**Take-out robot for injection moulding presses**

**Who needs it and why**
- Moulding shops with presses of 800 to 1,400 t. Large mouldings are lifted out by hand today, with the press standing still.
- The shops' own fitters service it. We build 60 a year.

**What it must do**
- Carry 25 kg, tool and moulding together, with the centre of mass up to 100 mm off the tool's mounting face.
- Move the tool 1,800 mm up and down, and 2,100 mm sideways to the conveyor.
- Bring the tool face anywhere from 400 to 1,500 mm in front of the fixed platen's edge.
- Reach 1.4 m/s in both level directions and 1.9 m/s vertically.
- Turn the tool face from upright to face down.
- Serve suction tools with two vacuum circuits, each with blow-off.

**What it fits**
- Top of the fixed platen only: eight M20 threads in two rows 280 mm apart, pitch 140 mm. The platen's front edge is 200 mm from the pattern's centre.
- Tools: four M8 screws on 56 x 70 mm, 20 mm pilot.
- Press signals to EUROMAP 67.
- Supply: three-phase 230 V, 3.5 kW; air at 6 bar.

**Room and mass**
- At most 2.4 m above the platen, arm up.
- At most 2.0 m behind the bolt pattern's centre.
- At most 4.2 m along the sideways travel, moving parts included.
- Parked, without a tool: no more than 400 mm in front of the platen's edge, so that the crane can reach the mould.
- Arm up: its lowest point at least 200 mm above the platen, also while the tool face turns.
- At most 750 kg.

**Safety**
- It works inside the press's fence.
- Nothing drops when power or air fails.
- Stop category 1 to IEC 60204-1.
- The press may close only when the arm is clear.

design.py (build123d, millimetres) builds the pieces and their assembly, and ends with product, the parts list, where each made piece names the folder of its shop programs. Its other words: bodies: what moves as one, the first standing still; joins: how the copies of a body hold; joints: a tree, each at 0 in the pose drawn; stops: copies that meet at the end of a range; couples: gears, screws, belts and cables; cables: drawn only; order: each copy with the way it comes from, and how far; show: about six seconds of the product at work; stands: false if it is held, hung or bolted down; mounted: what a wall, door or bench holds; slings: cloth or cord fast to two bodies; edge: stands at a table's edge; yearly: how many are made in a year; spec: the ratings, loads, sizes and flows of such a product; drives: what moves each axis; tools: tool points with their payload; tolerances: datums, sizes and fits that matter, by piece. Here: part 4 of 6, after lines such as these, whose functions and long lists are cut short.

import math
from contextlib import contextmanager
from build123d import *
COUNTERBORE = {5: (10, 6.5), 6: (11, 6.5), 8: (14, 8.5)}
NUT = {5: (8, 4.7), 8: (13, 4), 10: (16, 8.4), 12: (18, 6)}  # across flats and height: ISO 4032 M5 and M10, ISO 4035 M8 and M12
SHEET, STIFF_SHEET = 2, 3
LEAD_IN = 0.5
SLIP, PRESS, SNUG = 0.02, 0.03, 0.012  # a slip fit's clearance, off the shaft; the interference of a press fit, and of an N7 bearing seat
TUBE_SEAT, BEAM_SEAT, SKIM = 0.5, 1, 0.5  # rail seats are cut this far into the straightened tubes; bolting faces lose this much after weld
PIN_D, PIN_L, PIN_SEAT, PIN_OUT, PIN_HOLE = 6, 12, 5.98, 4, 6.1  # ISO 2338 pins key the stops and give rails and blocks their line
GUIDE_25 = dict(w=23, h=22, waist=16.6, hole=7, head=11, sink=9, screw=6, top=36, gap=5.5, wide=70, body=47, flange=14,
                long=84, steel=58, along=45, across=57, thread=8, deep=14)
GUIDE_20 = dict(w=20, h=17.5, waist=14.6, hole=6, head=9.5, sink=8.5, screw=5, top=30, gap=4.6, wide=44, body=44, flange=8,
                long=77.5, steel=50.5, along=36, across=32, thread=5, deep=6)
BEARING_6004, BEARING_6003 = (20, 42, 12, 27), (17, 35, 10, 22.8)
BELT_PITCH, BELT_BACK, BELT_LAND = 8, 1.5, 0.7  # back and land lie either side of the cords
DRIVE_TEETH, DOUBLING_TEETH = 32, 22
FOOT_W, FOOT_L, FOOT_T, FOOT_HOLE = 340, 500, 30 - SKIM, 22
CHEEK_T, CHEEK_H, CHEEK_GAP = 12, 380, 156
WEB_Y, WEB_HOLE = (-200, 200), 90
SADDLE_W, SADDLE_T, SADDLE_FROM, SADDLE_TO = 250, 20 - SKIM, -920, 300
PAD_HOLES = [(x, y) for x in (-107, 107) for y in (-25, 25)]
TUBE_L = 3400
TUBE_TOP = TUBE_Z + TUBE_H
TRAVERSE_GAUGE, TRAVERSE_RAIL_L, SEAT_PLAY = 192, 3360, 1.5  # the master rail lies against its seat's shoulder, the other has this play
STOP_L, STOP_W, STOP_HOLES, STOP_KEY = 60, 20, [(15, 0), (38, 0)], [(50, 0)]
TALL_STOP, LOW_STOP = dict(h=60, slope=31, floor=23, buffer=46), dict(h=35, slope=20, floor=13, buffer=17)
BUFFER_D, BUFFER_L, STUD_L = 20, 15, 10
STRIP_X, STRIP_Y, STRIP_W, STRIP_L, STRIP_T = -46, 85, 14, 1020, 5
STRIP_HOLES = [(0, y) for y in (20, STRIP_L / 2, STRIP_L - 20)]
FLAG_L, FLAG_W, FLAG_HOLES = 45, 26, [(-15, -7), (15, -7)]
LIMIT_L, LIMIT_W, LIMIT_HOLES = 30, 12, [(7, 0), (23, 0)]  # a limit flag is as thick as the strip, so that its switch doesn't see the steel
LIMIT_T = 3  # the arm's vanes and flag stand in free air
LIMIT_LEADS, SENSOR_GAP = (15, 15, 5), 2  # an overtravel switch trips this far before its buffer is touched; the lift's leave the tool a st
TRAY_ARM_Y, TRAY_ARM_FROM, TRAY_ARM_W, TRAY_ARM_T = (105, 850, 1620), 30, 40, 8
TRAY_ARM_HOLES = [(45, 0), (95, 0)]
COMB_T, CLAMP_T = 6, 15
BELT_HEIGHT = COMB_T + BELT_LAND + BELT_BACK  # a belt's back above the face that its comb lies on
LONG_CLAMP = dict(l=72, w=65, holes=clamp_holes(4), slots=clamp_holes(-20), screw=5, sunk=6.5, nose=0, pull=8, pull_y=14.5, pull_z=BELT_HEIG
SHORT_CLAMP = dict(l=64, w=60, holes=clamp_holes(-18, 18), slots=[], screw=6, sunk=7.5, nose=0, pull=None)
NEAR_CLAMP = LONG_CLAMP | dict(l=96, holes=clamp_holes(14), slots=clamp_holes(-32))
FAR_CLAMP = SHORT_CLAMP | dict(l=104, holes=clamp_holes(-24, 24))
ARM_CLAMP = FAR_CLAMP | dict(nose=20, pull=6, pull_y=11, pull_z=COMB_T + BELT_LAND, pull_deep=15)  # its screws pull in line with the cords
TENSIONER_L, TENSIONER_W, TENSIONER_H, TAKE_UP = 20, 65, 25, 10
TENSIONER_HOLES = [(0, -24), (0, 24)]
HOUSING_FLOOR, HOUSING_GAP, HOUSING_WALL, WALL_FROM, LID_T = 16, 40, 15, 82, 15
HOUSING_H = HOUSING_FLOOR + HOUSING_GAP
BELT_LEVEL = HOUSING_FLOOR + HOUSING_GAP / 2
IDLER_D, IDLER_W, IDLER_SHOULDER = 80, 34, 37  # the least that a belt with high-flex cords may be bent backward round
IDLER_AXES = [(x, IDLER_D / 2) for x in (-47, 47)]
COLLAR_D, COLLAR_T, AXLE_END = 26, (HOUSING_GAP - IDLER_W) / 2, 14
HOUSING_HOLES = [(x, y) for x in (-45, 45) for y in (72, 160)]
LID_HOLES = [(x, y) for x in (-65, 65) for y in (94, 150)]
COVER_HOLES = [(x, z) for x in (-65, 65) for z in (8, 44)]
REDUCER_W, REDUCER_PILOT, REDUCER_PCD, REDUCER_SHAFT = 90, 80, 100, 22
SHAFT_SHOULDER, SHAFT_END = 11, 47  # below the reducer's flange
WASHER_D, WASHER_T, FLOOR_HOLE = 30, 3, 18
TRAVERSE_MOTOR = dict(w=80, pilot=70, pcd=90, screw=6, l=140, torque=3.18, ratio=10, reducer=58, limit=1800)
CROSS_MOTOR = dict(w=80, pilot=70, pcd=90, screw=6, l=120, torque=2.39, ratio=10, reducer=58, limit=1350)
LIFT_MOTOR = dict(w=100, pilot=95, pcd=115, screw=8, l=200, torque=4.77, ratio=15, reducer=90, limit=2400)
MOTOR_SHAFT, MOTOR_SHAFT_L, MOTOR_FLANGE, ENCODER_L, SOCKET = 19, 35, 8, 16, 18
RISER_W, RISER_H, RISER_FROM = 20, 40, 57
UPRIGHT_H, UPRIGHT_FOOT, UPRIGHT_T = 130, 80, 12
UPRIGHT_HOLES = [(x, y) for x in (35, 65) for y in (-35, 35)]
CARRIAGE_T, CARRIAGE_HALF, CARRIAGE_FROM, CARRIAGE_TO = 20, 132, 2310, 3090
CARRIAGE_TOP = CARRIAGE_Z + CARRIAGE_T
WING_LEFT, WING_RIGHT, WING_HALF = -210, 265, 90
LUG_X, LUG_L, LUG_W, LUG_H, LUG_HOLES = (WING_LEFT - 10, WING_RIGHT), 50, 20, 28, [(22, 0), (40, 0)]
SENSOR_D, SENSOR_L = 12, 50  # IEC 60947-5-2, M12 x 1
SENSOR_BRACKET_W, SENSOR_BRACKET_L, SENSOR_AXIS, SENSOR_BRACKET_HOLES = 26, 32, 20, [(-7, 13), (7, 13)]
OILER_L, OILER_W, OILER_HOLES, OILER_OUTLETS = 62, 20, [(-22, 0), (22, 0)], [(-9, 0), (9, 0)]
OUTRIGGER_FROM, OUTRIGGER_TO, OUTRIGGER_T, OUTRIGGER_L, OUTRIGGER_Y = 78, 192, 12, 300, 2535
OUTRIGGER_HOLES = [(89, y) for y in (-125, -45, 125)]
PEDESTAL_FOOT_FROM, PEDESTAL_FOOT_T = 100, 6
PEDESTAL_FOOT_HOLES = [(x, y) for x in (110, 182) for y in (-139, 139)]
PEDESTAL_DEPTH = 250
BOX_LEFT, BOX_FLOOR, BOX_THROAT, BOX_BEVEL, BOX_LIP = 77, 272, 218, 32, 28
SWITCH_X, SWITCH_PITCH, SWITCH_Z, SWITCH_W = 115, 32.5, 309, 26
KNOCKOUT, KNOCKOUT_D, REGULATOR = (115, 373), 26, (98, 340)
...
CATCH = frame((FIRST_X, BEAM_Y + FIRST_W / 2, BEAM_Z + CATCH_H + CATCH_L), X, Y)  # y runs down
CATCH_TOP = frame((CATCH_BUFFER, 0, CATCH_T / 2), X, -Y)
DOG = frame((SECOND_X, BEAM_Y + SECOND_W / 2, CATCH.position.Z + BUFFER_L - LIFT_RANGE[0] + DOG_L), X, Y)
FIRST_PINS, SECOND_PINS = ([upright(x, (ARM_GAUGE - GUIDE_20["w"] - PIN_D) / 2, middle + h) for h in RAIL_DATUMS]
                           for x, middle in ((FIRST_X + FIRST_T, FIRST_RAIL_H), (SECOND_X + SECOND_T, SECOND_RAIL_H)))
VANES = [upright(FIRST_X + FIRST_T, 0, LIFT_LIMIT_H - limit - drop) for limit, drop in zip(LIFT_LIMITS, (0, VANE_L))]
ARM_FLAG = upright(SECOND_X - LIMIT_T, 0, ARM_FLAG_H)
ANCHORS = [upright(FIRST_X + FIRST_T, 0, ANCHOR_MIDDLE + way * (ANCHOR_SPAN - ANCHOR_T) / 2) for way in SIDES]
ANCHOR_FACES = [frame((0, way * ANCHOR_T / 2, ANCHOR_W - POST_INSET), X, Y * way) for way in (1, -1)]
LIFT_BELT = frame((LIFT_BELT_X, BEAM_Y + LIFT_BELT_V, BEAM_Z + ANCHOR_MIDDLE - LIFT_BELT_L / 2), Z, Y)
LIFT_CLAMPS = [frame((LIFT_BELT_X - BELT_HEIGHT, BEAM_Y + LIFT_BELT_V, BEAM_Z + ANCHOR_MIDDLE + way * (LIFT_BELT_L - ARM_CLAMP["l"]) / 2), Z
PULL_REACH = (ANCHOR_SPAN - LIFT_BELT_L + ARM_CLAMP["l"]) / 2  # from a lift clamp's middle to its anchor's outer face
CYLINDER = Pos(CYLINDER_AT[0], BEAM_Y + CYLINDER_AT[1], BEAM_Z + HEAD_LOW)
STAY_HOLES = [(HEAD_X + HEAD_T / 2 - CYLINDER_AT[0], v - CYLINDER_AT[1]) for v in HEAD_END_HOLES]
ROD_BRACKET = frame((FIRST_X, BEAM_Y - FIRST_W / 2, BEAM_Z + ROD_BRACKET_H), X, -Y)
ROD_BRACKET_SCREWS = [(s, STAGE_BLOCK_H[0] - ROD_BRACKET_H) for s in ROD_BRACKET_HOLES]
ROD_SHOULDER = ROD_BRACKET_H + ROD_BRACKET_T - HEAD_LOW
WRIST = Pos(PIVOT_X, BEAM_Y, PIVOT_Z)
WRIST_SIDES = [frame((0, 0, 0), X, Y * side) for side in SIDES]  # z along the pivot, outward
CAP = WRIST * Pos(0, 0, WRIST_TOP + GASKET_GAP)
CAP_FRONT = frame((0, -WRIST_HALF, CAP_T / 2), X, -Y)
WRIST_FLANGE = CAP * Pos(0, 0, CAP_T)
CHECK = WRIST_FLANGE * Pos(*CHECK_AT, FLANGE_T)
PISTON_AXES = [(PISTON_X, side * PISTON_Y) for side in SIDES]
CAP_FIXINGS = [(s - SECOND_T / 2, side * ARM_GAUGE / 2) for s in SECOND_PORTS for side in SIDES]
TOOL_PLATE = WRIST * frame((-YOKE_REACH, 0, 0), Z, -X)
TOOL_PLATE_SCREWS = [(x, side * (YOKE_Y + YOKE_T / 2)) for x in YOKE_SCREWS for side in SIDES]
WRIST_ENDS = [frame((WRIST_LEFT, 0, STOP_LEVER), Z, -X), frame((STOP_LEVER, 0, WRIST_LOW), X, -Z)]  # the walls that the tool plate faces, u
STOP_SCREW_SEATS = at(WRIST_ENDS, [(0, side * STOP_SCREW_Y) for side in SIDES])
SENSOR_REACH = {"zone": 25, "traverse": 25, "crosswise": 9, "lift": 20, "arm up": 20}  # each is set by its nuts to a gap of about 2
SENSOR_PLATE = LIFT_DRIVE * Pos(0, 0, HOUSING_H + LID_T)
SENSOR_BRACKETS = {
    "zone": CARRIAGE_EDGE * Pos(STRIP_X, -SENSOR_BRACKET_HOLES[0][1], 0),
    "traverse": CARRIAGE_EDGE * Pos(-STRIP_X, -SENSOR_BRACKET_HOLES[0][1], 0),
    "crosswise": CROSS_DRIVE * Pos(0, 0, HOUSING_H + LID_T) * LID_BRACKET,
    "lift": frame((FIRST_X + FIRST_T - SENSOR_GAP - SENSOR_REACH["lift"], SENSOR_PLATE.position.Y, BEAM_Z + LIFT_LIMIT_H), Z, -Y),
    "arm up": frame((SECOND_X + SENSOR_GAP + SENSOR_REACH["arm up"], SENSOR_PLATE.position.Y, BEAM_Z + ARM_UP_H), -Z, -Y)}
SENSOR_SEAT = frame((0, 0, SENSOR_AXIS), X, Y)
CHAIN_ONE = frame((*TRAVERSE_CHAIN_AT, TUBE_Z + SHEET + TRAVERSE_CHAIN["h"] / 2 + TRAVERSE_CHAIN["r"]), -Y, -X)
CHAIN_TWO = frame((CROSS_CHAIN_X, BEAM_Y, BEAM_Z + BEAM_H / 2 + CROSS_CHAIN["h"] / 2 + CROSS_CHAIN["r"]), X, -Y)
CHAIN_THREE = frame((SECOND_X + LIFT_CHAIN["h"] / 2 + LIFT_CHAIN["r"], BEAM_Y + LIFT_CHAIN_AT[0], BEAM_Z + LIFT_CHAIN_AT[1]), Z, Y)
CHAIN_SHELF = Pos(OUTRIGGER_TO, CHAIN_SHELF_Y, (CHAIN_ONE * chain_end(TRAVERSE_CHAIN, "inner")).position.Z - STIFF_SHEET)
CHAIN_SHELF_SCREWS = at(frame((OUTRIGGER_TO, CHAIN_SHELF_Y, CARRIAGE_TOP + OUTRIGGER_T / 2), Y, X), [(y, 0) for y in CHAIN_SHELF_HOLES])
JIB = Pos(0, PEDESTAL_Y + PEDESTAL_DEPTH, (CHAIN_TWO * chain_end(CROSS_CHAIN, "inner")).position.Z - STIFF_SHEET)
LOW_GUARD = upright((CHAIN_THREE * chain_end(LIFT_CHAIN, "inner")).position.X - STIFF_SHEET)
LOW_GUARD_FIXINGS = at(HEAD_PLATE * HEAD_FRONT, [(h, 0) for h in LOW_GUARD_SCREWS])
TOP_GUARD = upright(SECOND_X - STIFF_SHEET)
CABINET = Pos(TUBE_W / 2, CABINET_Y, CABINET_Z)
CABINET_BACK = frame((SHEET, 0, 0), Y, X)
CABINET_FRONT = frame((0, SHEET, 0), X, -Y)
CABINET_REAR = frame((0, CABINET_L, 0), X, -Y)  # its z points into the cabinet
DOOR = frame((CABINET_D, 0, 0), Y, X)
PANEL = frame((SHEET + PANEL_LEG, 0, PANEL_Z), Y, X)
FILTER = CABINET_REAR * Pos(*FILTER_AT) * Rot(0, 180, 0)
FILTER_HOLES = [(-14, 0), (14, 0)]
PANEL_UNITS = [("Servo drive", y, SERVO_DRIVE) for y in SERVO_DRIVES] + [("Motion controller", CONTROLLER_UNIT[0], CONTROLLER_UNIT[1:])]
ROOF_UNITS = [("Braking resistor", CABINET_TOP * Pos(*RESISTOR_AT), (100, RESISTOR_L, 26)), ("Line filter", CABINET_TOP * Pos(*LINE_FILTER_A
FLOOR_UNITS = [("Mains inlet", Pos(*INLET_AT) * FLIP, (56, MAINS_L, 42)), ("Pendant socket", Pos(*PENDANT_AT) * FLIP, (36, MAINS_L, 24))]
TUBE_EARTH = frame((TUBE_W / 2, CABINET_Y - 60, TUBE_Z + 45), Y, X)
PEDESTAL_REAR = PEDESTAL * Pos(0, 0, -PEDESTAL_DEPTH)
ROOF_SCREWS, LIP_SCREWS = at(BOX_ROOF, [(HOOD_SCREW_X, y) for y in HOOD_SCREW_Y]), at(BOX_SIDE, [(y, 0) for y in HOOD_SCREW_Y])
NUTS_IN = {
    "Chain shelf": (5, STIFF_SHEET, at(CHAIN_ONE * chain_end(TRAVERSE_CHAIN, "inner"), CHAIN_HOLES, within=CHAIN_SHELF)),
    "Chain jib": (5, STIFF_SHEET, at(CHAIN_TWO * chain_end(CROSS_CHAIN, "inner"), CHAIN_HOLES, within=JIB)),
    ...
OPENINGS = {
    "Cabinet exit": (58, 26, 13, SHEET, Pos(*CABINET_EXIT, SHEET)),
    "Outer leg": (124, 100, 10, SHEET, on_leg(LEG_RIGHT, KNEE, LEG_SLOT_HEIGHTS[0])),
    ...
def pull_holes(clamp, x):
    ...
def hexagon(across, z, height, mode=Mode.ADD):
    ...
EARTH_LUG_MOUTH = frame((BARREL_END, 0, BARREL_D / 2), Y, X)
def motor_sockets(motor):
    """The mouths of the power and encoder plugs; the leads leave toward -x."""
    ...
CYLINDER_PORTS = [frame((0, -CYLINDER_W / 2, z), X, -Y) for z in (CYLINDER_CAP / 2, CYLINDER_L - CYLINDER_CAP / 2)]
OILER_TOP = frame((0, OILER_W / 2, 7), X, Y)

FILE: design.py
def make_switch_knob():
    with BuildPart() as part:
        turned([(0, 11), (34, 11), (34, 3), (54, 3), (54, 16), (40, 25), (0, 25)])
        slab(-5, 5, -26, 26, 16, 38)
        drill(at(HERE, z=22), 8 - PRESS, 11)
        drill([frame((5, 15, 31), Y, X)], 8, 10)
    return part.part


def make_button_nut():
    with BuildPart() as part:
        hexagon(27, 0, 6)
        drill(at(HERE, z=6), 22, 6)
    return part.part


# ================================================================ the order of assembly, which also lists every copy
# Every screw is set with medium thread-locker, and every air fitting with sealant
PLACES, BODIES, JOINS, ORDER, JOINTS, COUPLES = {}, {"frame": []}, [], [], [], []
BENCHES = [ORDER]


def fit(name, body, places):
    """Lists copies of a piece on a body, and gives their names."""
    places, known = [places] if isinstance(places, Location) else places, PLACES.setdefault(name, [])
    names = [f"{name}-{len(known) + k + 1}" for k in range(len(places))]
    known += places
    BODIES.setdefault(body, []).extend(names)
    return names


def xyz(vector):
    return [round(v, 4) + 0 for v in vector]


def axis_of(place, local=Z):
    return (place * Pos(local)).position - place.position


def put(names, *moves):
    """One step; the moves lead from the piece's place outward. Without any, it is threaded in."""
    way = {"from": xyz(moves[0].normalized()), "travel": round(moves[0].length, 1)} if len(moves) == 1 else {"path": [xyz(move) for move in moves]}
    BENCHES[-1].append({"put": names, **(way if moves else {"in_place": "threaded"})})
    return names


def mount(name, body, places, *moves):
    return put(fit(name, body, places), *moves)


def insert(name, body, places, travel, *further):
    """Copies that go in along their own axes; those that face the same way share a step."""
    names, ways = fit(name, body, places), {}
    for copy, place in zip(names, places):
        ways.setdefault(tuple(xyz(axis_of(place))), []).append(copy)
    for way, group in ways.items():
        put(group, Vector(way) * travel, *further)
    return names


def screws(size, length, body, places, *further, kind="Screw"):
    return insert(f"{kind} M{size}x{length}", body, places, length + 2, *further)


def buttons(size, length, body, places, *further):
    return screws(size, length, body, places, *further, kind="Button screw")


def join(kind, names, others):
    JOINS.extend([name, other, kind] for name in names for other in others)


@contextmanager
def aside(name, *moves):
    """What is built on a bench first, and then goes in as one."""
    BENCHES.append([])
    yield
    steps = BENCHES.pop()
    BENCHES[-1].append({"group": name, "steps": steps})
    put([f"@{name}"], *moves)


def mount_sheet(name, body, place, *moves):
    """Its nuts are pressed in from behind before it goes in."""
    size, thickness, holes = NUTS_IN[name]
    with aside(name.lower(), *moves):
        sheet = insert(name, body, [place], 10)
        join("press", insert(f"Clinch nut M{size}", body, at([place * hole for hole in holes], z=-thickness, flip=True), 3), sheet)
    return sheet


def joint(name, kind, on, moves, point, axis, travel=None):
    JOINTS.append({"name": name, "type": kind, "on": on, "moves": moves, "at": xyz(point), "axis": xyz(axis), **({"range": travel} if travel else {})})


def wheel(name, on, place):
    joint(name, "hinge", on, name, place.position, axis_of(place))


def lay_rails(name, guide, length, screw_length, body, places):
    insert(name, body, places, 30)
    screws(guide["screw"], screw_length, body, at(places, rail_holes(length), guide["h"] - guide["sink"]))


def set_blocks(size, body, places, move, piped=0):
    """The places come in pairs; each block that no grease line feeds has a nipple that points outboard."""
    for number, place in enumerate(places):
        block, caps = fit(f"Guide block {size}", body, place), fit(f"Block cap {size}", body, [place, place * Rot(0, 0, 180)])
        put(block + caps, move)
        join("press", caps, block)
        port, partner = place * grease_port({25: GUIDE_25, 20: GUIDE_20}[size]), places[number ^ 1]
        if number >= piped:
            insert("Grease nipple", body, [frame(port.position, place.position - partner.position, axis_of(port))], 7)


def line_edges(body, piece, *names):
    for name in names:
        mount(f"{name} strip", body, piece * OPENINGS[name][-1])


def press_bearings(size, wheel_name, wheel_body, axle_body, places):
    """Each place is the outer face of a seat; a spacer stands between two bearings."""
    width, spacer = {6003: (BEARING_6003[2], "Pulley spacer"), 6004: (BEARING_6004[2], "Idler spacer")}[size]
    for place in places:
        if place is not places[0]:
            mount(spacer, axle_body, place * FLIP * Pos(0, 0, width), axis_of(place) * 2 * width)
        outer = fit(f"Bearing {size} outer", wheel_body, place * FLIP)
        put(outer + fit(f"Bearing {size} inner", axle_body, place * FLIP), axis_of(place) * (width + 2))
        join("press", outer, wheel_name)


def set_pins(body, places, host):
    join("press", insert("Key pin", body, at(places, z=PIN_OUT - PIN_L), PIN_L), host)


def set_stops(name, stop, body, places, host):
    set_pins(body, at(places, STOP_KEY), host)
    insert(name, body, places, 70)
    insert(f"Screw M6x{stop['floor'] + 7}", body, at(places, STOP_HOLES, stop["floor"]), stop["h"])
    return insert("Buffer", body, [place * stop_face(stop) for place in places], STUD_L + 2)


def set_post(length, body, place):
    insert(f"Standoff M6x{length}", body, [place], 12)
    return insert("Buffer", body, [place * Pos(0, 0, length)], STUD_L + 2)[0]


def set_sensor(name, body):
    place, reach = SENSOR_BRACKETS[name], SENSOR_REACH[name]
    seat = place * SENSOR_SEAT
    with aside(f"{name} sensor", axis_of(place) * 60):
        insert("Sensor bracket", body, [place], 10)
        mount("Proximity switch", body, seat * Pos(0, 0, -reach), axis_of(seat) * SENSOR_L)
        insert("Thin nut M12", body, [seat * FLIP, seat * Pos(0, 0, SHEET)], 30)
    buttons(4, 8, body, at(place, SENSOR_BRACKET_HOLES, SHEET))


def set_limit_flags(body, places):
    insert("Limit flag", body, places, 10)
    screws(3, 10, body, at(places, LIMIT_HOLES, STRIP_T), kind="Countersunk screw")


def clamp_screws(places, clamp, through="holes"):
    return at(places, clamp[through], BELT_HEIGHT + CLAMP_T - clamp["sunk"])


CLAMPS = {"Near": NEAR_CLAMP, "Far": FAR_CLAMP, "Long": LONG_CLAMP, "Short": SHORT_CLAMP}


def lay_belt(name, body, place, held, hold, pulled, pull):
    """One end is screwed down; the other's clamp is drawn toward its tension block, and then screwed down through its slots."""
    insert(f"{held} comb", body, [hold], 10)
    insert(f"{pulled} comb", body, [pull], 10)
    belt = mount(name, body, place)
    join("clamp", belt, insert(f"{held} clamp", body, [hold], 20) + insert(f"{pulled} clamp", body, [pull], 20))
    screws(6, 25, body, clamp_screws(hold, CLAMPS[held]))
    screws(5, 16, body, clamp_screws(pull, CLAMPS[pulled]))
    block = pull * tensioner(CLAMPS[pulled])
    insert("Tension block", body, [block], 30)
    screws(6, 35, body, at(block, TENSIONER_HOLES, TENSIONER_H))
    screws(8, 45, body, [block * hole for hole in pull_holes(LONG_CLAMP, TENSIONER_L / 2)])
    screws(5, 25, body, clamp_screws(pull, CLAMPS[pulled], "slots"))


def motor_place(drive, motor):
    return drive * REDUCER_SEAT * Pos(0, 0, motor["reducer"])

def build_drive(axis, body, place, motor, floor_screw, cover):
    """Housing, two idlers, and a lid that carries pulley, reducer and motor."""
    up, title, seat = axis_of(place), axis.capitalize(), place * REDUCER_SEAT
    pulley, rotor = f"{axis} pulley", f"{axis} rotor"
    insert("Drive housing", body, [place], 80)
    screws(8, floor_screw, body, at(place, HOUSING_HOLES, HOUSING_FLOOR - COUNTERBORE[8][1]))
    insert("Idler axle", body, at(place, IDLER_AXES, HOUSING_FLOOR), HOUSING_H)
    for number, middle in enumerate(at(place, IDLER_AXES, HOUSING_FLOOR + COLLAR_T), 1):
        idler = f"{axis} idler {number}"
        with aside(idler, up * HOUSING_H):
            roller = insert("Idler roller", idler, [middle], 10)
            press_bearings(6004, roller, idler, body, [middle * FLIP, middle * Pos(0, 0, IDLER_W)])
        wheel(idler, body, middle)
        COUPLES.append({"follows": idler, "drive": axis, "between": [roller[0], f"{title} belt-1"], "friction": True})
    insert("Idler ring", body, at(place, IDLER_AXES, HOUSING_H - COLLAR_T), 20)
    with aside(f"{axis} reducer", up * HOUSING_H):
        insert("Drive lid", body, [place * Pos(0, 0, HOUSING_H)], 20)
        unit = [fit(f"{title} reducer {part}", owner, seat)[0] for part, owner in (("case", body), ("output", pulley), ("input", rotor))]
        put(unit, up * (SHAFT_END + 2))
        screws(6, 20, body, at(seat, bolt_circle(REDUCER_PCD), COUNTERBORE[6][1] - LID_T, flip=True))
        mount("Pulley key", pulley, seat * OUTPUT_KEY, axis_of(seat, X) * 10, -up * 40)
        toothed = mount("Drive pulley", pulley, seat, -up * SHAFT_END)
        end = seat * Pos(0, 0, -SHAFT_END - LEAD_IN) * FLIP
        insert("Shaft washer", pulley, [end], 16)
        screws(8, 20, pulley, at(end, z=WASHER_T))
    screws(6, 20, body, at(place, LID_HOLES, HOUSING_H + LID_T - COUNTERBORE[6][1]))
    flange = motor_place(place, motor)
    with aside(f"{axis} motor", up * (MOTOR_SHAFT_L + 2)):
        put(fit(f"{title} motor", body, flange) + fit(f"{title} motor rotor", rotor, flange), up * 10)
        insert("Motor key", rotor, [flange * MOTOR_KEY], 10)
    screws(motor["screw"], 20, body, at(flange, bolt_circle(motor["pcd"]), MOTOR_FLANGE))
    bight = mount("Belt bight", body, place * Pos(0, 0, BELT_LEVEL))
    insert(cover, body, [place * HOUSING_END], 10)
    buttons(4, 10, body, at(place * HOUSING_END, COVER_HOLES, SHEET))
    wheel(pulley, body, seat)
    wheel(rotor, body, seat)
    turns = 360 / (DRIVE_TEETH * BELT_PITCH) * (-1 if axis == "lift" else 1)
    COUPLES.append({"follows": pulley, "drive": axis, "ratio": turns, "between": [toothed[0], f"{title} belt-1"], "belt": bight[0]})
    COUPLES.append({"follows": rotor, "drive": pulley, "ratio": motor["ratio"], "between": [unit[2], unit[1]], "unit": True})


# ---------------------------------------------------------------- base and traverse beam
foot = mount("Base foot", "frame", FOOT, Z * 50)
cheeks = mount("Base cheek", "frame", [FOOT * frame((x, 0, FOOT_T), Y, X) for x in (-CHEEK_GAP / 2 - CHEEK_T, CHEEK_GAP / 2)], Z * 50)
webs = mount("Base web", "frame", [FOOT * frame((0, y + CHEEK_T / 2, FOOT_T), X, -Y) for y in WEB_Y], Z * CHEEK_H)
join("weld", foot + webs + mount("Base saddle", "frame", SADDLE, Z * 50), cheeks)
join("weld", foot, webs)
with aside("traverse tube", Z * 50):
    tube = mount("Traverse tube", "frame", TUBE, Z * 50)
    join("weld", tube, mount("Tube pad", "frame", PADS, -Z * 50) + insert("Hoist pad", "frame", HOIST_PADS, 30))
screws(12, 35, "frame", at(PADS, PAD_HOLES, -SADDLE_T, flip=True))
lay_rails("Traverse rail", GUIDE_25, TRAVERSE_RAIL_L, 20, "frame", TRAVERSE_RAILS)
insert("Zone strip", "frame", [STRIP], 10)
insert("Home flag", "frame", [TRAVERSE_FLAG], 10)
screws(4, 12, "frame", at(STRIP, STRIP_HOLES, STRIP_T) + at(TRAVERSE_FLAG, FLAG_HOLES, STRIP_T), kind="Countersunk screw")
set_limit_flags("frame", TRAVERSE_LIMIT_FLAGS)
lay_belt("Traverse belt", "frame", TRAVERSE_BELT, "Far", TRAVERSE_HOLD, "Near", TRAVERSE_PULL)

# ---------------------------------------------------------------- carriage
GREASE_ELBOWS = [block * Rot(0, 0, 180) * grease_port(GUIDE_25) * turn for block, turn in zip(TRAVERSE_BLOCKS, (Rot(0, 0, 180), HERE))]
set_blocks(25, "carriage", TRAVERSE_BLOCKS, Y * (TUBE_L - CARRIAGE_FROM), piped=len(GREASE_ELBOWS))
insert("Grease elbow", "carriage", GREASE_ELBOWS, 20)
traverse_buffers = set_stops("Stop block", TALL_STOP, "frame", TRAVERSE_STOPS, tube)
with aside("carriage", Z * 60):
    set_pins("carriage", CARRIAGE_PINS, mount("Carriage plate", "carriage", CARRIAGE, Z * 30))
    for place, seat in ((TRAVERSE_LIMIT, TUBE_SEAT), (CROSS_LIMIT, BEAM_SEAT)):
        insert("Proximity switch", "carriage", [place], -SENSOR_L)
        insert("Thin nut M12", "carriage", at(place, z=GUIDE_25["top"] - seat - STRIP_T - SENSOR_GAP, flip=True), 32)
    insert("Stop lug", "carriage", LUGS, 40)
    screws(6, 35, "carriage", at(LUGS, LUG_HOLES, LUG_H - COUNTERBORE[6][1]))
    insert("Grease distributor", "carriage", [CARRIAGE_EDGE], 20)
    screws(4, 20, "carriage", at(CARRIAGE_EDGE, OILER_HOLES, 14))
    set_sensor("zone", "carriage")
    set_sensor("traverse", "carriage")
screws(8, 30, "carriage", TRAVERSE_BLOCK_SCREWS)
with aside("traverse drive", Z * 80):
    insert("Drive upright", "carriage", [UPRIGHT], 20)
    build_drive("traverse", "carriage", TRAVERSE_DRIVE, TRAVERSE_MOTOR, 16, "Drive cover")
screws(8, 25, "carriage", at(UPRIGHT, UPRIGHT_HOLES, UPRIGHT_T))

# ---------------------------------------------------------------- crosswise beam
with aside("crosswise beam", Z * 60):  # it is lowered onto the carriage with its blocks on their rails
    beam = mount("Crosswise beam", "beam", BEAM, Z * 50)
    flange = mount("Nose flange", "beam", NOSE, -X * 30)
    gussets = mount("Nose gusset", "beam", [BEAM * frame((0, side * GUSSET_Y + GUSSET_T / 2, -BEAM_H / 2), X, -Y) for side in SIDES], -Z * 40)
    join("weld", beam, flange + gussets + mount("Lift pad", "beam", LIFT_DRIVE * Pos(0, 0, -LIFT_PAD_T), Y * 30))
    join("weld", flange, gussets)
    mount("Air receiver", "beam", RECEIVER, X * (BEAM_L - RECEIVER_FROM + 20))
    buttons(6, 16, "beam", at([RECEIVER * seat for seat in RECEIVER_SEATS], z=BEAM_T))
    mount("Tail plate", "beam", BEAM * Pos(BEAM_L, 0, 0), X * 90)
    buttons(4, 8, "beam", at(BEAM * TAIL_FACE, TAIL_SCREWS, SHEET))
    lay_rails("Crosswise rail", GUIDE_25, CROSS_RAIL_L, 20, "beam", CROSS_RAILS)
    set_limit_flags("beam", CROSS_LIMIT_FLAGS)
    nose_buffer = set_post(NOSE_POST, "beam", NOSE * Pos(0, NOSE_POST_Z, NOSE_T))
    set_blocks(25, "carriage", CROSS_BLOCKS, X * BEAM_L)
    tail_buffer = set_stops("Tail stop", LOW_STOP, "beam", [TAIL_STOP], beam)[0]
screws(8, 30, "carriage", at(CROSS_BLOCKS, block_holes(GUIDE_25), GUIDE_25["top"] + CARRIAGE_T))
insert("Home flag", "beam", [CROSS_FLAG], 10)
screws(4, 12, "beam", at(CROSS_FLAG, FLAG_HOLES, STRIP_T), kind="Countersunk screw")
line_edges("beam", BEAM, "Beam inlet", "Nose hole", "Motor hole")
lay_belt("Crosswise belt", "beam", CROSS_BELT, "Short", CROSS_HOLD, "Long", CROSS_PULL)
insert("Drive riser", "carriage", at(CROSS_DRIVE, [(x, 0) for x, _ in HOUSING_HOLES[::2]], -RISER_H), 50)
build_drive("crosswise", "carriage", CROSS_DRIVE, CROSS_MOTOR, 60, "Front cover")
set_sensor("crosswise", "carriage")

# ---------------------------------------------------------------- arm
STRAP = CYLINDER * Pos(0, 0, HEAD_HIGH - HEAD_LOW)
BALANCE_ELBOW = CYLINDER * CYLINDER_PORTS[0] * Rot(0, 0, -55)
join("press", mount("Dowel", "beam", at(NOSE, DOWELS, NOSE_T - DOWEL_L), -X * DOWEL_L), flange)
with aside("arm", -X * 30):  # it is built lying on a bench, and goes on or comes off as one
    set_pins("second stage", SECOND_PINS, insert("Second stage", "second stage", [SECOND], 60))
    lay_rails("Arm rail", GUIDE_20, ARM_RAIL_L, 20, "second stage", SECOND_RAILS)
    set_blocks(20, "first stage", STAGE_BLOCKS, Z * FIRST_L)
    set_pins("first stage", FIRST_PINS, insert("First stage", "first stage", [FIRST], 60))
    screws(5, 14, "first stage", at(STAGE_BLOCKS, block_holes(GUIDE_20), GUIDE_20["top"] + FIRST_FRONT_WALL))
    lay_rails("Arm rail", GUIDE_20, ARM_RAIL_L, 20, "first stage", FIRST_RAILS)
    insert("Limit vane", "first stage", VANES, 10)
    screws(4, 12, "first stage", at(VANES, VANE_HOLES, LIMIT_T), kind="Countersunk screw")
    for name, end in zip(("lower pulley", "upper pulley"), STAGE_ENDS):
        middle, out = end * DOUBLING_PLACE, axis_of(end)
        faces = [middle * turn * Pos(0, 0, DOUBLING_W / 2) for turn in (HERE, FLIP)]
        washers = at(faces, z=(ARM_GAUGE + FORK_T - DOUBLING_W) / 2)
        with aside(name, out * 30):  # the axle lines up both forks before they are screwed down
            press_bearings(6003, insert("Doubling pulley", name, [middle], 40), name, "first stage", faces)
            insert("Doubling axle", "first stage", [middle], FIRST_W)
            insert("Doubling spacer", "first stage", faces, 60)
            for side, place in zip(SIDES, at(end, FORK_PLACES)):
                mount("Pulley fork", "first stage", place, axis_of(end, Y) * side * 30)
            insert("Shaft washer", "first stage", washers, 10)
            screws(8, 16, "first stage", at(washers, z=WASHER_T))
        screws(6, 75, "first stage", at(at(end, FORK_PLACES), FORK_HOLES, FORK_FLOOR))
        wheel(name, "first stage", frame(middle.position, X, Y))
    stage_combs, head_comb = [], insert("Arm comb", "beam", [HEAD_GRIP], 30)
    mount("Doubling belt", "first stage", DOUBLING_BELT)
    for grip, place in (("Stage grip", STAGE_GRIP), ("Sliding grip", SLIDING_GRIP)):  # one for each end of the doubling belt
        past_rails = Z * (SECOND_RAIL_H + (ARM_RAIL_L + ARM_CLAMP["l"]) / 2 + 2 - place.position.Z + BEAM_Z)
        stage_combs += mount("Arm comb", "second stage", place, past_rails, -Y * 150)
        mount(grip, "second stage", place * Pos(0, 0, BELT_HEIGHT), past_rails, -Y * 150)
        screws(6, 35, "second stage", at(place, ARM_CLAMP["holes"], BELT_HEIGHT + SECOND_GRIP_T + SECOND_BACK_WALL))
    screws(8, 100, "second stage", at(SLIDING_GRIP * Pos(0, 0, BELT_HEIGHT) * GRIP_END, z=-DRAW_SUNK))
    set_blocks(20, "beam", HEAD_BLOCKS, Z * (FIRST_L + FORK_H))
    insert("Head grip", "beam", at(HEAD_GRIP, z=BELT_HEIGHT), 40)
    insert("Head plate", "beam", [HEAD_PLATE], 30)
    screws(5, 25, "beam", at(HEAD_BLOCKS, block_holes(GUIDE_20), GUIDE_20["top"] + HEAD_T))
    screws(6, 65, "beam", at(HEAD_GRIP, ARM_CLAMP["holes"], BELT_HEIGHT + HEAD_GRIP_T + HEAD_T))
    insert("Stage catch", "first stage", [CATCH], 30)
    screws(5, 25, "first stage", at(CATCH, CATCH_HOLES, CATCH_T - COUNTERBORE[5][1]))
    catch_buffer = insert("Buffer", "first stage", [CATCH * CATCH_TOP], STUD_L + 2)[0]
    insert("Stage dog", "second stage", [DOG], 30)
    screws(6, 35, "second stage", at(DOG, DOG_HOLES, DOG_FLOOR))
    insert("Arm flag", "second stage", [ARM_FLAG], -10)
    buttons(5, 10, "second stage", at(ARM_FLAG, ARM_FLAG_HOLES, flip=True))
    insert("Wrist flange", "second stage", [WRIST_FLANGE], -20)
    screws(6, 20, "second stage", at(WRIST_FLANGE, CAP_FIXINGS, flip=True), kind="Countersunk screw")
    mount("Cylinder foot", "beam", CYLINDER * Pos(0, 0, -CYLINDER_FOOT_T), -Y * 130)
    screws(6, 25, "beam", at(CYLINDER, STAY_HOLES, -CYLINDER_FOOT_T, flip=True))
    insert("Rod bracket", "first stage", [ROD_BRACKET], 60)
    screws(5, 16, "first stage", at(ROD_BRACKET, ROD_BRACKET_SCREWS, ROD_BRACKET_T))
    put(fit("Balance cylinder", "beam", CYLINDER) + fit("Cylinder rod", "first stage", CYLINDER), Z * 90, -Y * 70)
    insert("Screw M6x25", "beam", at(CYLINDER, CYLINDER_HOLES, -CYLINDER_FOOT_T, flip=True), 33, -Y * 80)
    insert("Nut M10", "first stage", at(CYLINDER, z=ROD_SHOULDER - ROD_BRACKET_T, flip=True), 20)
    mount("Cylinder strap", "beam", STRAP, Z * (CYLINDER_L - HEAD_HIGH + HEAD_LOW + 5), -Y * 130)
    buttons(6, 16, "beam", at(STRAP, STAY_HOLES, STIFF_SHEET))
    insert("Balance elbow", "beam", [BALANCE_ELBOW], 10)
    insert("Silencer", "beam", [CYLINDER * CYLINDER_PORTS[1]], 10)
    insert("Belt anchor", "first stage", ANCHORS, 70)
    insert("Screw M8x50", "first stage", at(ANCHORS, ANCHOR_HOLES, ANCHOR_W - COUNTERBORE[8][1]), 60)
    lift_buffers = [set_post(ANCHOR_POST, "first stage", anchor * face) for anchor, face in zip(ANCHORS, ANCHOR_FACES)]
screws(10, 30, "beam", at(NOSE, HEAD_HOLES, NOSE_T))

build_drive("lift", "beam", LIFT_DRIVE, LIFT_MOTOR, 16, "Drive cover")
with aside("lift belt", Y * 10, -X * 15, Y * 80):
    insert("Arm comb", "first stage", LIFT_CLAMPS, 10)
    join("clamp", mount("Lift belt", "first stage", LIFT_BELT), insert("Lift clamp", "first stage", LIFT_CLAMPS, 20))
    screws(6, 16, "first stage", clamp_screws(LIFT_CLAMPS, ARM_CLAMP))
screws(6, 35, "first stage", [clamp * hole for clamp in LIFT_CLAMPS for hole in pull_holes(ARM_CLAMP, PULL_REACH)])
with aside("sensor arm", Y * 60):
    insert("Sensor arm", "beam", [SENSOR_PLATE], 10)
    set_sensor("lift", "beam")
    set_sensor("arm up", "beam")
buttons(4, 12, "beam", at(SENSOR_PLATE * LID_BRACKET, SENSOR_BRACKET_HOLES, SENSOR_ARM_T))

# ---------------------------------------------------------------- wrist
PISTONS = dict(zip(("front piston", "rear piston"), at(WRIST, PISTON_AXES)))
WRIST_SWITCHES = [WRIST * end for end in WRIST_ENDS]
WRIST_ELBOWS = [CAP * CAP_FRONT * Pos(x, 0) * Rot(0, 0, turn) for (x, _), turn in ((PORT_DOWN, 40), (PORT_UP, 10))]
TOOL_FITTINGS = at(CAP, TOOL_PORTS, CAP_T)
with aside("wrist", -Z * 30):
    insert("Wrist body", "second stage", [WRIST], 30)
    for name, place in PISTONS.items():
        with aside(name, Z * (WRIST_TOP - RACK_LOW + 2)):
            insert("Wrist piston", name, [place], 20)
            mount("O-ring 69x3", name, place * Pos(0, 0, PISTON_LOW + SEAL_GROOVE[1] + SEAL_GROOVE[2] / 2), Z * 20)
            mount("Guide band", name, place * Pos(0, 0, PISTON_LOW + BAND_GROOVE[1]), Z * 20)
    insert("Pinion shaft", "wrist", [WRIST * WRIST_SIDES[0]], 2 * PIVOT_HALF)
    for name, side in zip(("front carrier", "rear carrier"), WRIST_SIDES):
        place = WRIST * side * Pos(0, 0, CARRIER_FROM)
        with aside(name, axis_of(place) * PIVOT_HALF):
            carrier = insert("Bearing carrier", "second stage", [place], 30)
            insert("O-ring 20x2.5", "second stage", at(place, z=INNER_GROOVE[1] + INNER_GROOVE[2] / 2), 20)
            insert("O-ring 46x2", "second stage", at(place, z=OUTER_GROOVE[1] + OUTER_GROOVE[2] / 2, flip=True), 40)
            press_bearings(6004, carrier, "second stage", "wrist", [place * FLIP])
        screws(5, 14, "second stage", at(place, bolt_circle(CARRIER_PCD), CARRIER_L), kind="Countersunk screw")
    insert("Wrist gasket", "second stage", at(WRIST, z=WRIST_TOP), 10)
    insert("Wrist cap", "second stage", [CAP], 20)
    screws(6, 16, "second stage", at(CAP, CAP_HOLES, CAP_T - COUNTERBORE[6][1]))
    insert("Elbow", "second stage", WRIST_ELBOWS, 10)
    insert("Straight fitting", "second stage", TOOL_FITTINGS + at(CAP, TOOL_PORTS, flip=True), 10)
    insert("Wrist switch", "second stage", WRIST_SWITCHES, 10)
    buttons(3, 10, "second stage", at(WRIST_SWITCHES, WRIST_SWITCH_HOLES, 5))
    stop_screws = insert("Stop screw", "second stage", at([WRIST * seat for seat in STOP_SCREW_SEATS], z=STOP_SCREW_OUT), STOP_SCREW_L)
screws(6, 30, "second stage", at(WRIST_FLANGE, FLANGE_HOLES, FLANGE_T))
mount("Check block", "second stage", CHECK, Z * 30)
screws(3, 20, "second stage", at(CHECK, CHECK_HOLES, CHECK_BLOCK[2]))
for side in WRIST_SIDES:
    place = WRIST * side * Pos(0, 0, YOKE_Y)
    yoke = insert("Wrist yoke", "wrist", [place], 30)
    join("press", insert("Locking bush", "wrist", [place], 30), yoke + ["Pinion shaft-1"])
    screws(6, 16, "wrist", at(place, bolt_circle(BUSH_PCD, 8), BUSH_L))
insert("Tool plate", "wrist", [TOOL_PLATE], 20)
screws(6, 16, "wrist", at(TOOL_PLATE, TOOL_PLATE_SCREWS, TOOL_PLATE_T - COUNTERBORE[6][1]))

# ---------------------------------------------------------------- pedestal and valve box
VACUUM_SWITCHES = at(PEDESTAL, [(SWITCH_X + k * SWITCH_PITCH, SWITCH_Z) for k in (0, 1)])
BEACON = PEDESTAL * BOX_ROOF * Pos(BEACON_X, BEACON_DEPTH)
OUT_OF_BOX = (Z * 40, -X * 180)

insert("Outrigger", "carriage", [OUTRIGGER], 30)
screws(8, 25, "carriage", at(OUTRIGGER, OUTRIGGER_HOLES, OUTRIGGER_T))
mount_sheet("Chain shelf", "carriage", CHAIN_SHELF, X * 30)
buttons(5, 10, "carriage", at(CHAIN_SHELF_SCREWS, z=STIFF_SHEET))
with aside("pedestal", Z * 60):
    plate = insert("Pedestal foot", "carriage", [PEDESTAL_FOOT], 20)
    walls = mount_sheet("Pedestal spine", "carriage", PEDESTAL, Z * 30) + mount_sheet("Pedestal web", "carriage", PEDESTAL, -X * 200)
    front = mount("Pedestal front", "carriage", PEDESTAL * Pos(0, 0, -SHEET), -Y * 30)
    rear = mount("Pedestal rear", "carriage", PEDESTAL_REAR, Y * 30)
    join("press", mount("Board standoff", "carriage", at(PEDESTAL * BOARD, BOARD_HOLES, -BOARD_POST - SHEET), Y * 20), rear)
    join("weld", front + rear, walls + plate)
    join("weld", mount("Leg gusset", "carriage", [PEDESTAL * Pos(0, 0, -depth) for depth in LEG_GUSSET_DEPTHS], -X * 30), walls[1:] + plate)
    jib = mount_sheet("Chain jib", "carriage", JIB, Y * 30)
    gusset = mount("Jib gusset", "carriage", JIB * frame((JIB_GUSSET_X, 0, 0), Y, X), (Y - Z) * 30)
    join("weld", jib + gusset, rear)
    join("weld", gusset, jib)
    line_edges("carriage", PEDESTAL, "Outer leg", "Inner leg")
    line_edges("carriage", PEDESTAL_REAR, "Box exit")
    mount("IO board", "carriage", PEDESTAL * BOARD, -Y * 10, *OUT_OF_BOX)
    buttons(3, 6, "carriage", at(PEDESTAL * BOARD, BOARD_HOLES, BOARD_T), *OUT_OF_BOX)
    mount("Valve manifold", "carriage", PEDESTAL * MANIFOLD, *OUT_OF_BOX)
    screws(4, 25, "carriage", at(PEDESTAL * MANIFOLD, MANIFOLD_HOLES, 20), *OUT_OF_BOX)
    mount("Vacuum ejector", "carriage", [PEDESTAL * place for place in EJECTORS], *OUT_OF_BOX)
    screws(4, 16, "carriage", at([PEDESTAL * place for place in EJECTORS], EJECTOR_HOLES, 10), *OUT_OF_BOX)
    for place in VACUUM_SWITCHES:
        switch, display = fit("Vacuum switch", "carriage", place), fit("Switch display", "carriage", place)
        put(switch + display, -Y * 30)
        join("glue", display, switch)
        join("snap", switch, front)
    mount("Balance regulator", "carriage", PEDESTAL * Pos(*REGULATOR, -SHEET), Y * 26, Z * 100)
    insert("Thin nut M12", "carriage", at(PEDESTAL, [REGULATOR]), 30)
    dome, socket = fit("Beacon", "carriage", BEACON), fit("Beacon base", "carriage", BEACON)
    put(dome + socket, Z * 20)
    join("glue", dome, socket)
    mount("Thin nut M12", "carriage", BEACON * Pos(0, 0, -SHEET) * FLIP, -Z * 14, -X * 190)
    mount("Valve hood", "carriage", PEDESTAL, (Z - X) * 30)
    buttons(4, 8, "carriage", at([PEDESTAL * place for place in ROOF_SCREWS + LIP_SCREWS], z=SHEET))
screws(6, 16, "carriage", at(PEDESTAL_FOOT, PEDESTAL_FOOT_HOLES, PEDESTAL_FOOT_T))

# ---------------------------------------------------------------- switch cabinet, tray and chains
CASED = ([(name, CABINET * PANEL * Pos(y, 0), size) for name, y, size in PANEL_UNITS]
         + [(name, CABINET * PANEL * Pos(y, 0, DIN_H - DIN_GRIP), size) for name, (y, *size) in RAIL_UNITS.items()]
         + [(name, CABINET * place, size) for name, place, size in ROOF_UNITS + FLOOR_UNITS]
         + [("Press socket", CABINET * CABINET_FRONT * Pos(*PRESS_SOCKET_AT, SHEET), (43, SOCKET_L, 28))])
CASES = {name: size for name, _, size in CASED}
FAN, STOP_BUTTON = CABINET * CABINET_REAR * Pos(*FAN_AT, SHEET), CABINET * DOOR * Pos(*STOP_BUTTON_AT, SHEET)
MAIN_SWITCH, DIN_RAIL = CABINET * DOOR * Pos(*MAIN_SWITCH_AT), CABINET * PANEL * Pos(DIN_Y, 0)
EARTHS = {"tube's end": TUBE_EARTH * EARTH_LUG_MOUTH}


def earth_stud(name, sheet, place):
    """A pressed-in stud on bare metal, with one lug between two nuts."""
    lug = place * Pos(0, 0, NUT[5][1])
    join("press", insert("Earth stud", "frame", at(place, z=-SHEET), -20), sheet)
    for piece, z in (("Nut M5", -NUT[5][1]), ("Earth lug", 0), ("Lock washer", PALM_T), ("Nut M5", PALM_T + LOCK_WASHER_T)):
        insert(piece, "frame", at(lug, z=z), EARTH_STUD_L)
    EARTHS[name] = lug * EARTH_LUG_MOUTH


with aside("cabinet", X * 30):
    shell = mount_sheet("Cabinet shell", "frame", CABINET, X * 30)
    join("weld", shell, mount_sheet("Cabinet floor", "frame", CABINET, -Z * 30))
    panel = mount_sheet("Mounting panel", "frame", CABINET * PANEL, -Y * CABINET_L)
    join("weld", shell, panel + mount_sheet("Cabinet front", "frame", CABINET * CABINET_FRONT, -Y * 30) + mount_sheet("Cabinet rear", "frame", CABINET * CABINET_REAR, Y * 30))
    for name, y in EARTH_STUDS.items():
        earth_stud(name, shell, CABINET * CABINET_BACK * Pos(y, EARTH_ROW) * Rot(0, 0, 180))
    line_edges("frame", CABINET * CABINET_FRONT, "Cabinet exit")
    mount("Fan", "frame", FAN, -Z * 10, X * 140)
    buttons(4, 12, "frame", at(FAN, FAN_HOLES, -SHEET, flip=True))
    din_rail = insert("Top-hat rail", "frame", [DIN_RAIL], CABINET_D)
    buttons(4, 8, "frame", at(DIN_RAIL, DIN_HOLES, DIN_T))
    for name, place, (_, height, _) in CASED:
        unit = insert(name, "frame", [place], CABINET_D)
        if name in RAIL_UNITS:
            join("snap", unit, din_rail)
        else:
            buttons(4, 8, "frame", at(place, ears(height), STIFF_SHEET))
    insert("Filter regulator", "frame", [CABINET * FILTER], 30)
    buttons(4, 8, "frame", at(CABINET * FILTER, FILTER_HOLES, STIFF_SHEET))
screws(8, 12, "frame", at(CABINET * CABINET_BACK, CABINET_HOLES), X * 200, -Z * 25, X * 80)
with aside("cabinet door", X * 60):
    earth_stud("door's end", insert("Cabinet door", "frame", [CABINET * DOOR], 10), CABINET * DOOR * Pos(*DOOR_STUD) * FLIP)
    insert("Stop button", "frame", [STOP_BUTTON], 50)
    isolator = insert("Main switch", "frame", [MAIN_SWITCH], -30)
    insert("Button nut", "frame", at(STOP_BUTTON, z=-SHEET, flip=True) + at(MAIN_SWITCH, z=SHEET), 50)
    join("press", insert("Switch knob", "frame", [MAIN_SWITCH], 30), isolator)
buttons(4, 8, "frame", at(CABINET * DOOR, UPPER_DOOR_HOLES + LOWER_DOOR_HOLES, SHEET))
insert("Earth lug", "frame", [TUBE_EARTH], 10)
insert("Lock washer", "frame", at(TUBE_EARTH, z=PALM_T), 10)
buttons(5, 10, "frame", at(TUBE_EARTH, z=PALM_T + LOCK_WASHER_T))

mount("Tray arm", "frame", TRAY_ARMS, -Z * 30)
screws(6, 16, "frame", at(TRAY_ARMS, TRAY_ARM_HOLES, flip=True))
mount("Cable tray", "frame", TRAY, Z * 30)
buttons(5, 10, "frame", at(TRAY_ARMS[:2], TRAY_HOLES, TRAY_ARM_T + SHEET))
mount_sheet("Low guard", "beam", LOW_GUARD, -Y * 60)
buttons(6, 12, "beam", at(LOW_GUARD_FIXINGS, z=STIFF_SHEET))
mount_sheet("Top guard", "second stage", TOP_GUARD, -X * 60)
buttons(6, 12, "second stage", at(TOP_GUARD, TOP_GUARD_SCREWS, flip=True))
CHAINS = [("Traverse chain", TRAVERSE_CHAIN, CHAIN_ONE, "frame", "carriage"), ("Crosswise chain", CROSS_CHAIN, CHAIN_TWO, "beam", "carriage"),
          ("Lift chain", LIFT_CHAIN, CHAIN_THREE, "second stage", "beam")]
for name, chain, place, outer, inner in CHAINS:
    mount(name, inner, place)
    for run, body in (("outer", outer), ("inner", inner)):
        buttons(5, 10 if body == "frame" else 8, body, at(place * chain_end(chain, run), CHAIN_HOLES, CHAIN_WALL))


# ================================================================ cables and hoses
def via(body, x, y, z, way):
    return [body, xyz((x, y, z)), xyz(way.normalized())]


def port(body, place, x=0, y=0, z=0, way=-Z):
    """A point on a piece; left to itself, the line runs into the piece's face."""
    return via(body, *(place * Pos(x, y, z)).position, axis_of(place, way))


def backward(points):
    return [[body, point, xyz(-Vector(way))] for body, point, way in points[::-1]]


def in_chain(number, across, bend):
    """From the end of a drag chain's outer run to the end of its inner run."""
    _, chain, place, outer, inner = CHAINS[number]
    r = chain["r"]
    return [port(outer, place, -chain["outer"], -r, across, X), port(bend, place, 0, -r, across, X), port(bend, place, r, 0, across, Y),
            port(bend, place, 0, r, across, -X), port(inner, place, -chain["inner"], r, across, -X)]


def terminal(unit, side, depth, along=0, way=1):
    """On the top (side 1) or bottom of a unit of CASED; way 1 leads out of it."""
    _, place, (_, height, _) = CASED[unit]
    return port("frame", place, along, side * height / 2, depth, Y * side * way)


def hop(first, second, side, depth):
    """A wire between two units of the mounting panel."""
    start, end = terminal(first, side, depth, 8), terminal(second, side, depth, -8, -1)
    middle = (Vector(start[1]) + Vector(end[1])) / 2
    return [start, via("frame", middle.X, middle.Y, CABINET_Z + PANEL_Z + side * (PANEL_H / 2 + 4), Y * (end[1][1] - start[1][1])), end]


CONTROLLER, SUPPLY, RELAY, CONTACTOR, BREAKER, RESISTOR, LINE_FILTER, INLET, PENDANT, PRESS_SOCKET = range(len(SERVO_DRIVES), len(CASED))
LEG_X, BOX_Z = 228, PEDESTAL_Z + BOX_EXIT[1]
UNDER_CARRIAGE_Z, BEAM_REAR, BEAM_TOP = TUBE_TOP + 22, BEAM_Y + BEAM_H / 2, BEAM_Z + BEAM_H / 2


def from_cabinet(unit, lane):
    """From a unit's top, through the oval exit and along the traverse chain, whose lanes count from the tube."""
    depth, z = 10 + 10 * (lane % 4), CABINET_Z + CABINET_EXIT[1] + (5 if lane > 3 else -5)
    start = terminal(unit, 1, depth)
    return [start, via("frame", start[1][0], start[1][1] - 45, z, -Y), via("frame", start[1][0], CABINET_Y - 8, z, -Y)] + in_chain(0, 35 - 10 * lane, "frame")


def up_the_leg(y):
    return [via("carriage", LEG_X, y, PEDESTAL_Z + 70, Z), via("carriage", LEG_X, y, PEDESTAL_Z + BOX_FLOOR + 10, Z)]


def to_traverse_motor(lane, socket):
    mouth, x, rise = motor_place(TRAVERSE_DRIVE, TRAVERSE_MOTOR) * socket, 160 + 14 * lane, BEAM_Y + WING_HALF + 25
    return [via("carriage", x, OUTRIGGER_Y + 50, UNDER_CARRIAGE_Z, Y), via("carriage", x, rise - 45, UNDER_CARRIAGE_Z, Y), via("carriage", x, rise, CARRIAGE_TOP, Z),
            via("carriage", mouth.position.X, rise, mouth.position.Z - 40, Z), port("carriage", mouth)]


def to_cross_motor(lane, socket):
    mouth, y, z = motor_place(CROSS_DRIVE, CROSS_MOTOR) * socket, OUTRIGGER_Y - 33 + 10 * lane, PEDESTAL_Z + 85
    return [via("carriage", 245, y - 25, z - 40, Y + 2 * Z), via("carriage", 200, y, z, -X), via("carriage", 135, y, z + 8, 0.4 * Z - X),
            via("carriage", 55, y + 20, mouth.position.Z - 32, Z - 0.6 * X), port("carriage", mouth)]


def box_exit(lane):
    return BOX_EXIT[0] + 9 * (4 - lane)


def into_beam(lane):
    """Out of the valve box's rear, along the crosswise chain, whose lanes count from the front, and down into the beam."""
    x, y = box_exit(lane), BEAM_Y + 8 * (lane - 4)
    return ([via("carriage", x, PEDESTAL_Y + PEDESTAL_DEPTH - 10, BOX_Z, Y), via("carriage", x, PEDESTAL_Y + PEDESTAL_DEPTH + 10, BOX_Z, Y)]
            + backward(in_chain(1, 8 * (4 - lane), "beam")) + [via("beam", NOSE_X + INLET_X, y, BEAM_TOP - 10, -X - 2 * Z), via("beam", NOSE_X + INLET_X - 90, y, BEAM_Z, -X)])


def out_of_rear(dx, dz):
    x, z = NOSE_X + MOTOR_HOLE[0] + dx, BEAM_Z + MOTOR_HOLE[1] + dz
    return [via("beam", x + 60, BEAM_Y + 10, z, -X), via("beam", x, BEAM_REAR - 10, z, Y), via("beam", x, BEAM_REAR + 6, z, Y)]


def to_lift_motor(dx, socket):
    mouth = motor_place(LIFT_DRIVE, LIFT_MOTOR) * socket
    x, y, z = mouth.position
    return out_of_rear(dx, -5) + [via("beam", x + 36, y - 50, z - 40, Y - 0.4 * X - 0.2 * Z), port("beam", mouth)]


def out_of_nose(place):
    """Six lines share the hole in the beam's front."""
    dx, dz = bolt_circle(26, 6)[place]
    x, z = NOSE_X + NOSE_HOLE[0] + dx, BEAM_Z + NOSE_HOLE[1] + dz
    return [via("beam", x + 60, BEAM_Y - 10, z, -X), via("beam", x, BEAM_FRONT + 10, z, -Y), via("beam", x, BEAM_FRONT - 6, z, -Y)]


def down_the_arm(lane):
    """Over the lift chain, whose lanes count from the front, in at the second stage's upper slot and out at its lower one."""
    across, x, side = 11 * (lane - 2), PIVOT_X + (5 if lane % 2 else -5), BEAM_Y - SECOND_W / 2
    upper, lower = BEAM_Z + HOSE_SLOTS[1] + 9 * lane - 12, BEAM_Z + HOSE_SLOTS[0] + 8 * lane - 14
    chain = backward(in_chain(2, across, "first stage"))
    return (out_of_nose(lane) + [via("beam", chain[0][1][0], chain[0][1][1], BEAM_Z + LOW_GUARD_FROM + 15, Z)] + chain
            + [via("second stage", x, side - 45, upper + 12, Y - 0.4 * Z), via("second stage", x, side + 15, upper, Y - 0.1 * Z),
               via("second stage", x, BEAM_Y - 8 + 6 * lane, upper - 60, -Z), via("second stage", x, BEAM_Y - 8 + 6 * lane, lower + 60, -Z),
               via("second stage", x, side + 15, lower + 6, -Y - 0.2 * Z)])


def plug(number):
    """The terminal blocks along the upper and the lower edge of the valve box's board."""
    return PEDESTAL * BOARD * Pos(*BOARD_PLUGS[number], BOARD_T + PLUG_H)


def valve(number, side):
    """A working port on top of a valve."""
    return PEDESTAL * MANIFOLD * Pos((number - 2) * VALVE_PITCH, 10 * side, 59)


def coil(number, along):
    return PEDESTAL * MANIFOLD * Pos((number - 2) * VALVE_PITCH, along - 47, 50)


def ejector(number, side):
    return PEDESTAL * EJECTORS[number] * Pos(14 * side, 0, 38)


def leave(body, place):
    return port(body, place, way=Z)


def arch(start, end, height):
    """A line that rises inside the valve box between two of its points."""
    a, b = Vector(start[1]), Vector(end[1])
    return [start, via("carriage", (a.X + b.X) / 2, (a.Y + b.Y) / 2, PEDESTAL_Z + height, Vector(b.X - a.X, b.Y - a.Y)), end]


def from_switch(place, x, end, height):
    return [port("carriage", place, x, 6, -24)] + arch(port("carriage", place, x, 28, -38, Y), end, height)


def sensor_tail(name):
    return SENSOR_BRACKETS[name] * SENSOR_SEAT * Pos(0, 0, SENSOR_L - SENSOR_REACH[name])


def to_sensor_plug(number, y):
    return [via("carriage", LEG_X + 10, y, PEDESTAL_Z + BOX_FLOOR, Z), via("carriage", 210, y + 10, PEDESTAL_Z + 345, Y - X), port("carriage", plug(number))]


def from_sensor(tail, lane, number, *over):
    y = OUTRIGGER_Y + 15 + 8 * lane
    return [leave("carriage", tail), *over, via("carriage", 125, y, PEDESTAL_Z + 55, X + 0.3 * Z), via("carriage", 190, y, PEDESTAL_Z + 115, 0.4 * X + Z)] + to_sensor_plug(number, y)


def in_cabinet(x, y, z, way):
    return via("frame", *(CABINET.position + Vector(x, y, z)), way)


def on_wrist(x, y, z, way):
    return via("second stage", *(WRIST.position + Vector(x, y, z)), way)


def check_port(number):
    return CHECK * Pos(CHECK_PORTS[number], 0, CHECK_BLOCK[2] + 6)


def to_earth(name):
    return [port("frame", EARTHS[name], z=z) for z in (12, -5)]


def line(d, finish, *parts):
    return {"d": d, "finish": finish, "through": [point for part in parts for point in part]}


CABLE, ENCODER, BUS, GREEN_YELLOW = "black rubber", "#2a2c30 rubber", "grey plastic", "#7fae2e plastic"
GREEN, YELLOW, OIL = "#2f8a2a plastic", "#d9a520 plastic", "#d8d8d0 plastic"  # air and grease tubes
SOCKETS = {name: motor_sockets(motor) for name, motor in (("traverse", TRAVERSE_MOTOR), ("crosswise", CROSS_MOTOR), ("lift", LIFT_MOTOR))}
OIL_OUTLETS = at(CARRIAGE_EDGE * OILER_TOP, OILER_OUTLETS, 10)
AIR_OUTLET = CABINET * FILTER * frame((25, -42, 28), Y, X)
SWITCH_TAILS = [place * frame((WRIST_SWITCH[0] / 2, 0, 3), Y, X) for place in WRIST_SWITCHES]
COILS = {6: coil(0, -7), 7: coil(1, -7), 8: coil(2, -7), 9: coil(0, 7), 10: coil(3, 0), 14: coil(1, 7), 15: coil(2, 7)}  # by their plugs

# The electrics
# Mains: 3 x 230 V, 11 A, from the inlet under the cabinet through the lockable main switch, the line filter, the circuit breaker (C20) and the contactor (25 A)
#   to the three servo drives (9 A, 27 A peak each), which share one DC link and the braking resistor. The earth core has its own stud; seven more earth
#   the door, the tube, the filter, the resistor and each drive, whose cable carries it on to its motor.
# 24 V, 5 A, from the power supply: controller and pendant 0.9 A, safety relay and contactor coil 0.4 A, fan 0.1 A, lift brake 0.8 A, valve box 0.7 A.
# Stop: the safety relay reads, in two channels, the door's stop button, the pendant's stop button and enabling switch, and the press's stop and gate contacts
#   from its EUROMAP 67 socket; the resistor's cut-out lies in the same chain. Its instant contacts open the press's stop circuit through that socket and tell the
#   controller, which brakes all axes at their current limits, the tool's lift at no more than 1 g (0.3 s and 0.24 m from full speed). Its delayed contacts follow after 0.5 s: they drop the
#   contactor and the drives' torque-off inputs, and the lift brake falls in (stop category 1, IEC 60204-1). A drive that trips or loses its supply
#   shorts its motor through its dynamic brake. The pendant, which also resets the relay, hangs outside the fence on its lead and is left out.
# Position: each motor has an absolute multi-turn encoder, so no axis is homed; the controller keeps to soft limits, checks them at the home switches,
#   and brakes at an overtravel switch. The press may close only while the arm-up switch sees the second stage, or the zone switch its strip.
# Traverse and crosswise motors (5.7 and 4.8 A): drives 1 and 2, each by a 4 x 1.5 mm2 cable and an encoder cable through the traverse chain.
# Lift motor (8.5 A) and its brake: drive 3, by a 4 x 1.5 + 2 x 0.75 mm2 cable and an encoder cable through the traverse and crosswise chains.
# Valve box: the signal cable brings 24 V and the controller's lines to the board, which switches seven coils and the beacon, and feeds and reads
#   seven proximity switches, two vacuum switches and the wrist's two switches.
# Air: 6 bar from the filter regulator and its lockable dump valve to the manifold. Valve 1 (5/3, two coils, exhausting at rest) works the wrist through the
#   check block, which locks it when air or power fails. Valves 2 and 3 (double 3/2, two coils) each work an ejector. One half is open at rest and feeds
#   the nozzle; switched, it shuts the air off, and the ejector's check valves keep the vacuum. The other half is shut at rest; switched, it feeds
#   the blow-off port, which frees the moulding. Valve 4 is kept for a gripper.
#   The last station feeds the balance regulator, the receiver and the balance cylinder, whose pressure rises by a fifth
#   over the stroke and uses no air. Ports without a hose are plugged, but drawn like the others
CABLES = [
    *[line(d, finish, from_cabinet(0, lane), to_traverse_motor(lane, SOCKETS["traverse"][lane])) for lane, (d, finish) in enumerate(((8, CABLE), (6, ENCODER)))],
    *[line(d, finish, from_cabinet(1, 2 + lane), to_cross_motor(lane, SOCKETS["crosswise"][lane])) for lane, (d, finish) in enumerate(((8, CABLE), (6, ENCODER)))],
    *[line(d, finish, from_cabinet(2, 4 + lane), up_the_leg(OUTRIGGER_Y + 10 * lane), [via("carriage", 200 - 20 * lane, OUTRIGGER_Y + 55, BOX_Z - 4, Y - 0.7 * X)],
           into_beam(8 - lane), to_lift_motor(12 * lane - 6, SOCKETS["lift"][lane])) for lane, (d, finish) in enumerate(((8, CABLE), (6, ENCODER)))],
    line(8, CABLE, from_cabinet(CONTROLLER, 6), up_the_leg(OUTRIGGER_Y + 30), [via("carriage", 200, OUTRIGGER_Y + 45, PEDESTAL_Z + 325, Y - X), port("carriage", plug(3))]),
    line(8, GREEN, [leave("frame", AIR_OUTLET), via("frame", 170, CABINET_Y + CABINET_L - 30, CABINET_Z - 22, -Y), via("frame", 275, CABINET_Y + 40, CABINET_Z - 22, -Y),
                    via("frame", 277, CABINET_Y - 40, CABINET_Z + 100, Z)], in_chain(0, -35, "frame"), up_the_leg(OUTRIGGER_Y - 12)[:1],
         [via("carriage", 250, OUTRIGGER_Y - 12, PEDESTAL_Z + 244, Z), port("carriage", PEDESTAL * MANIFOLD, 60, 0, 10, -X)]),
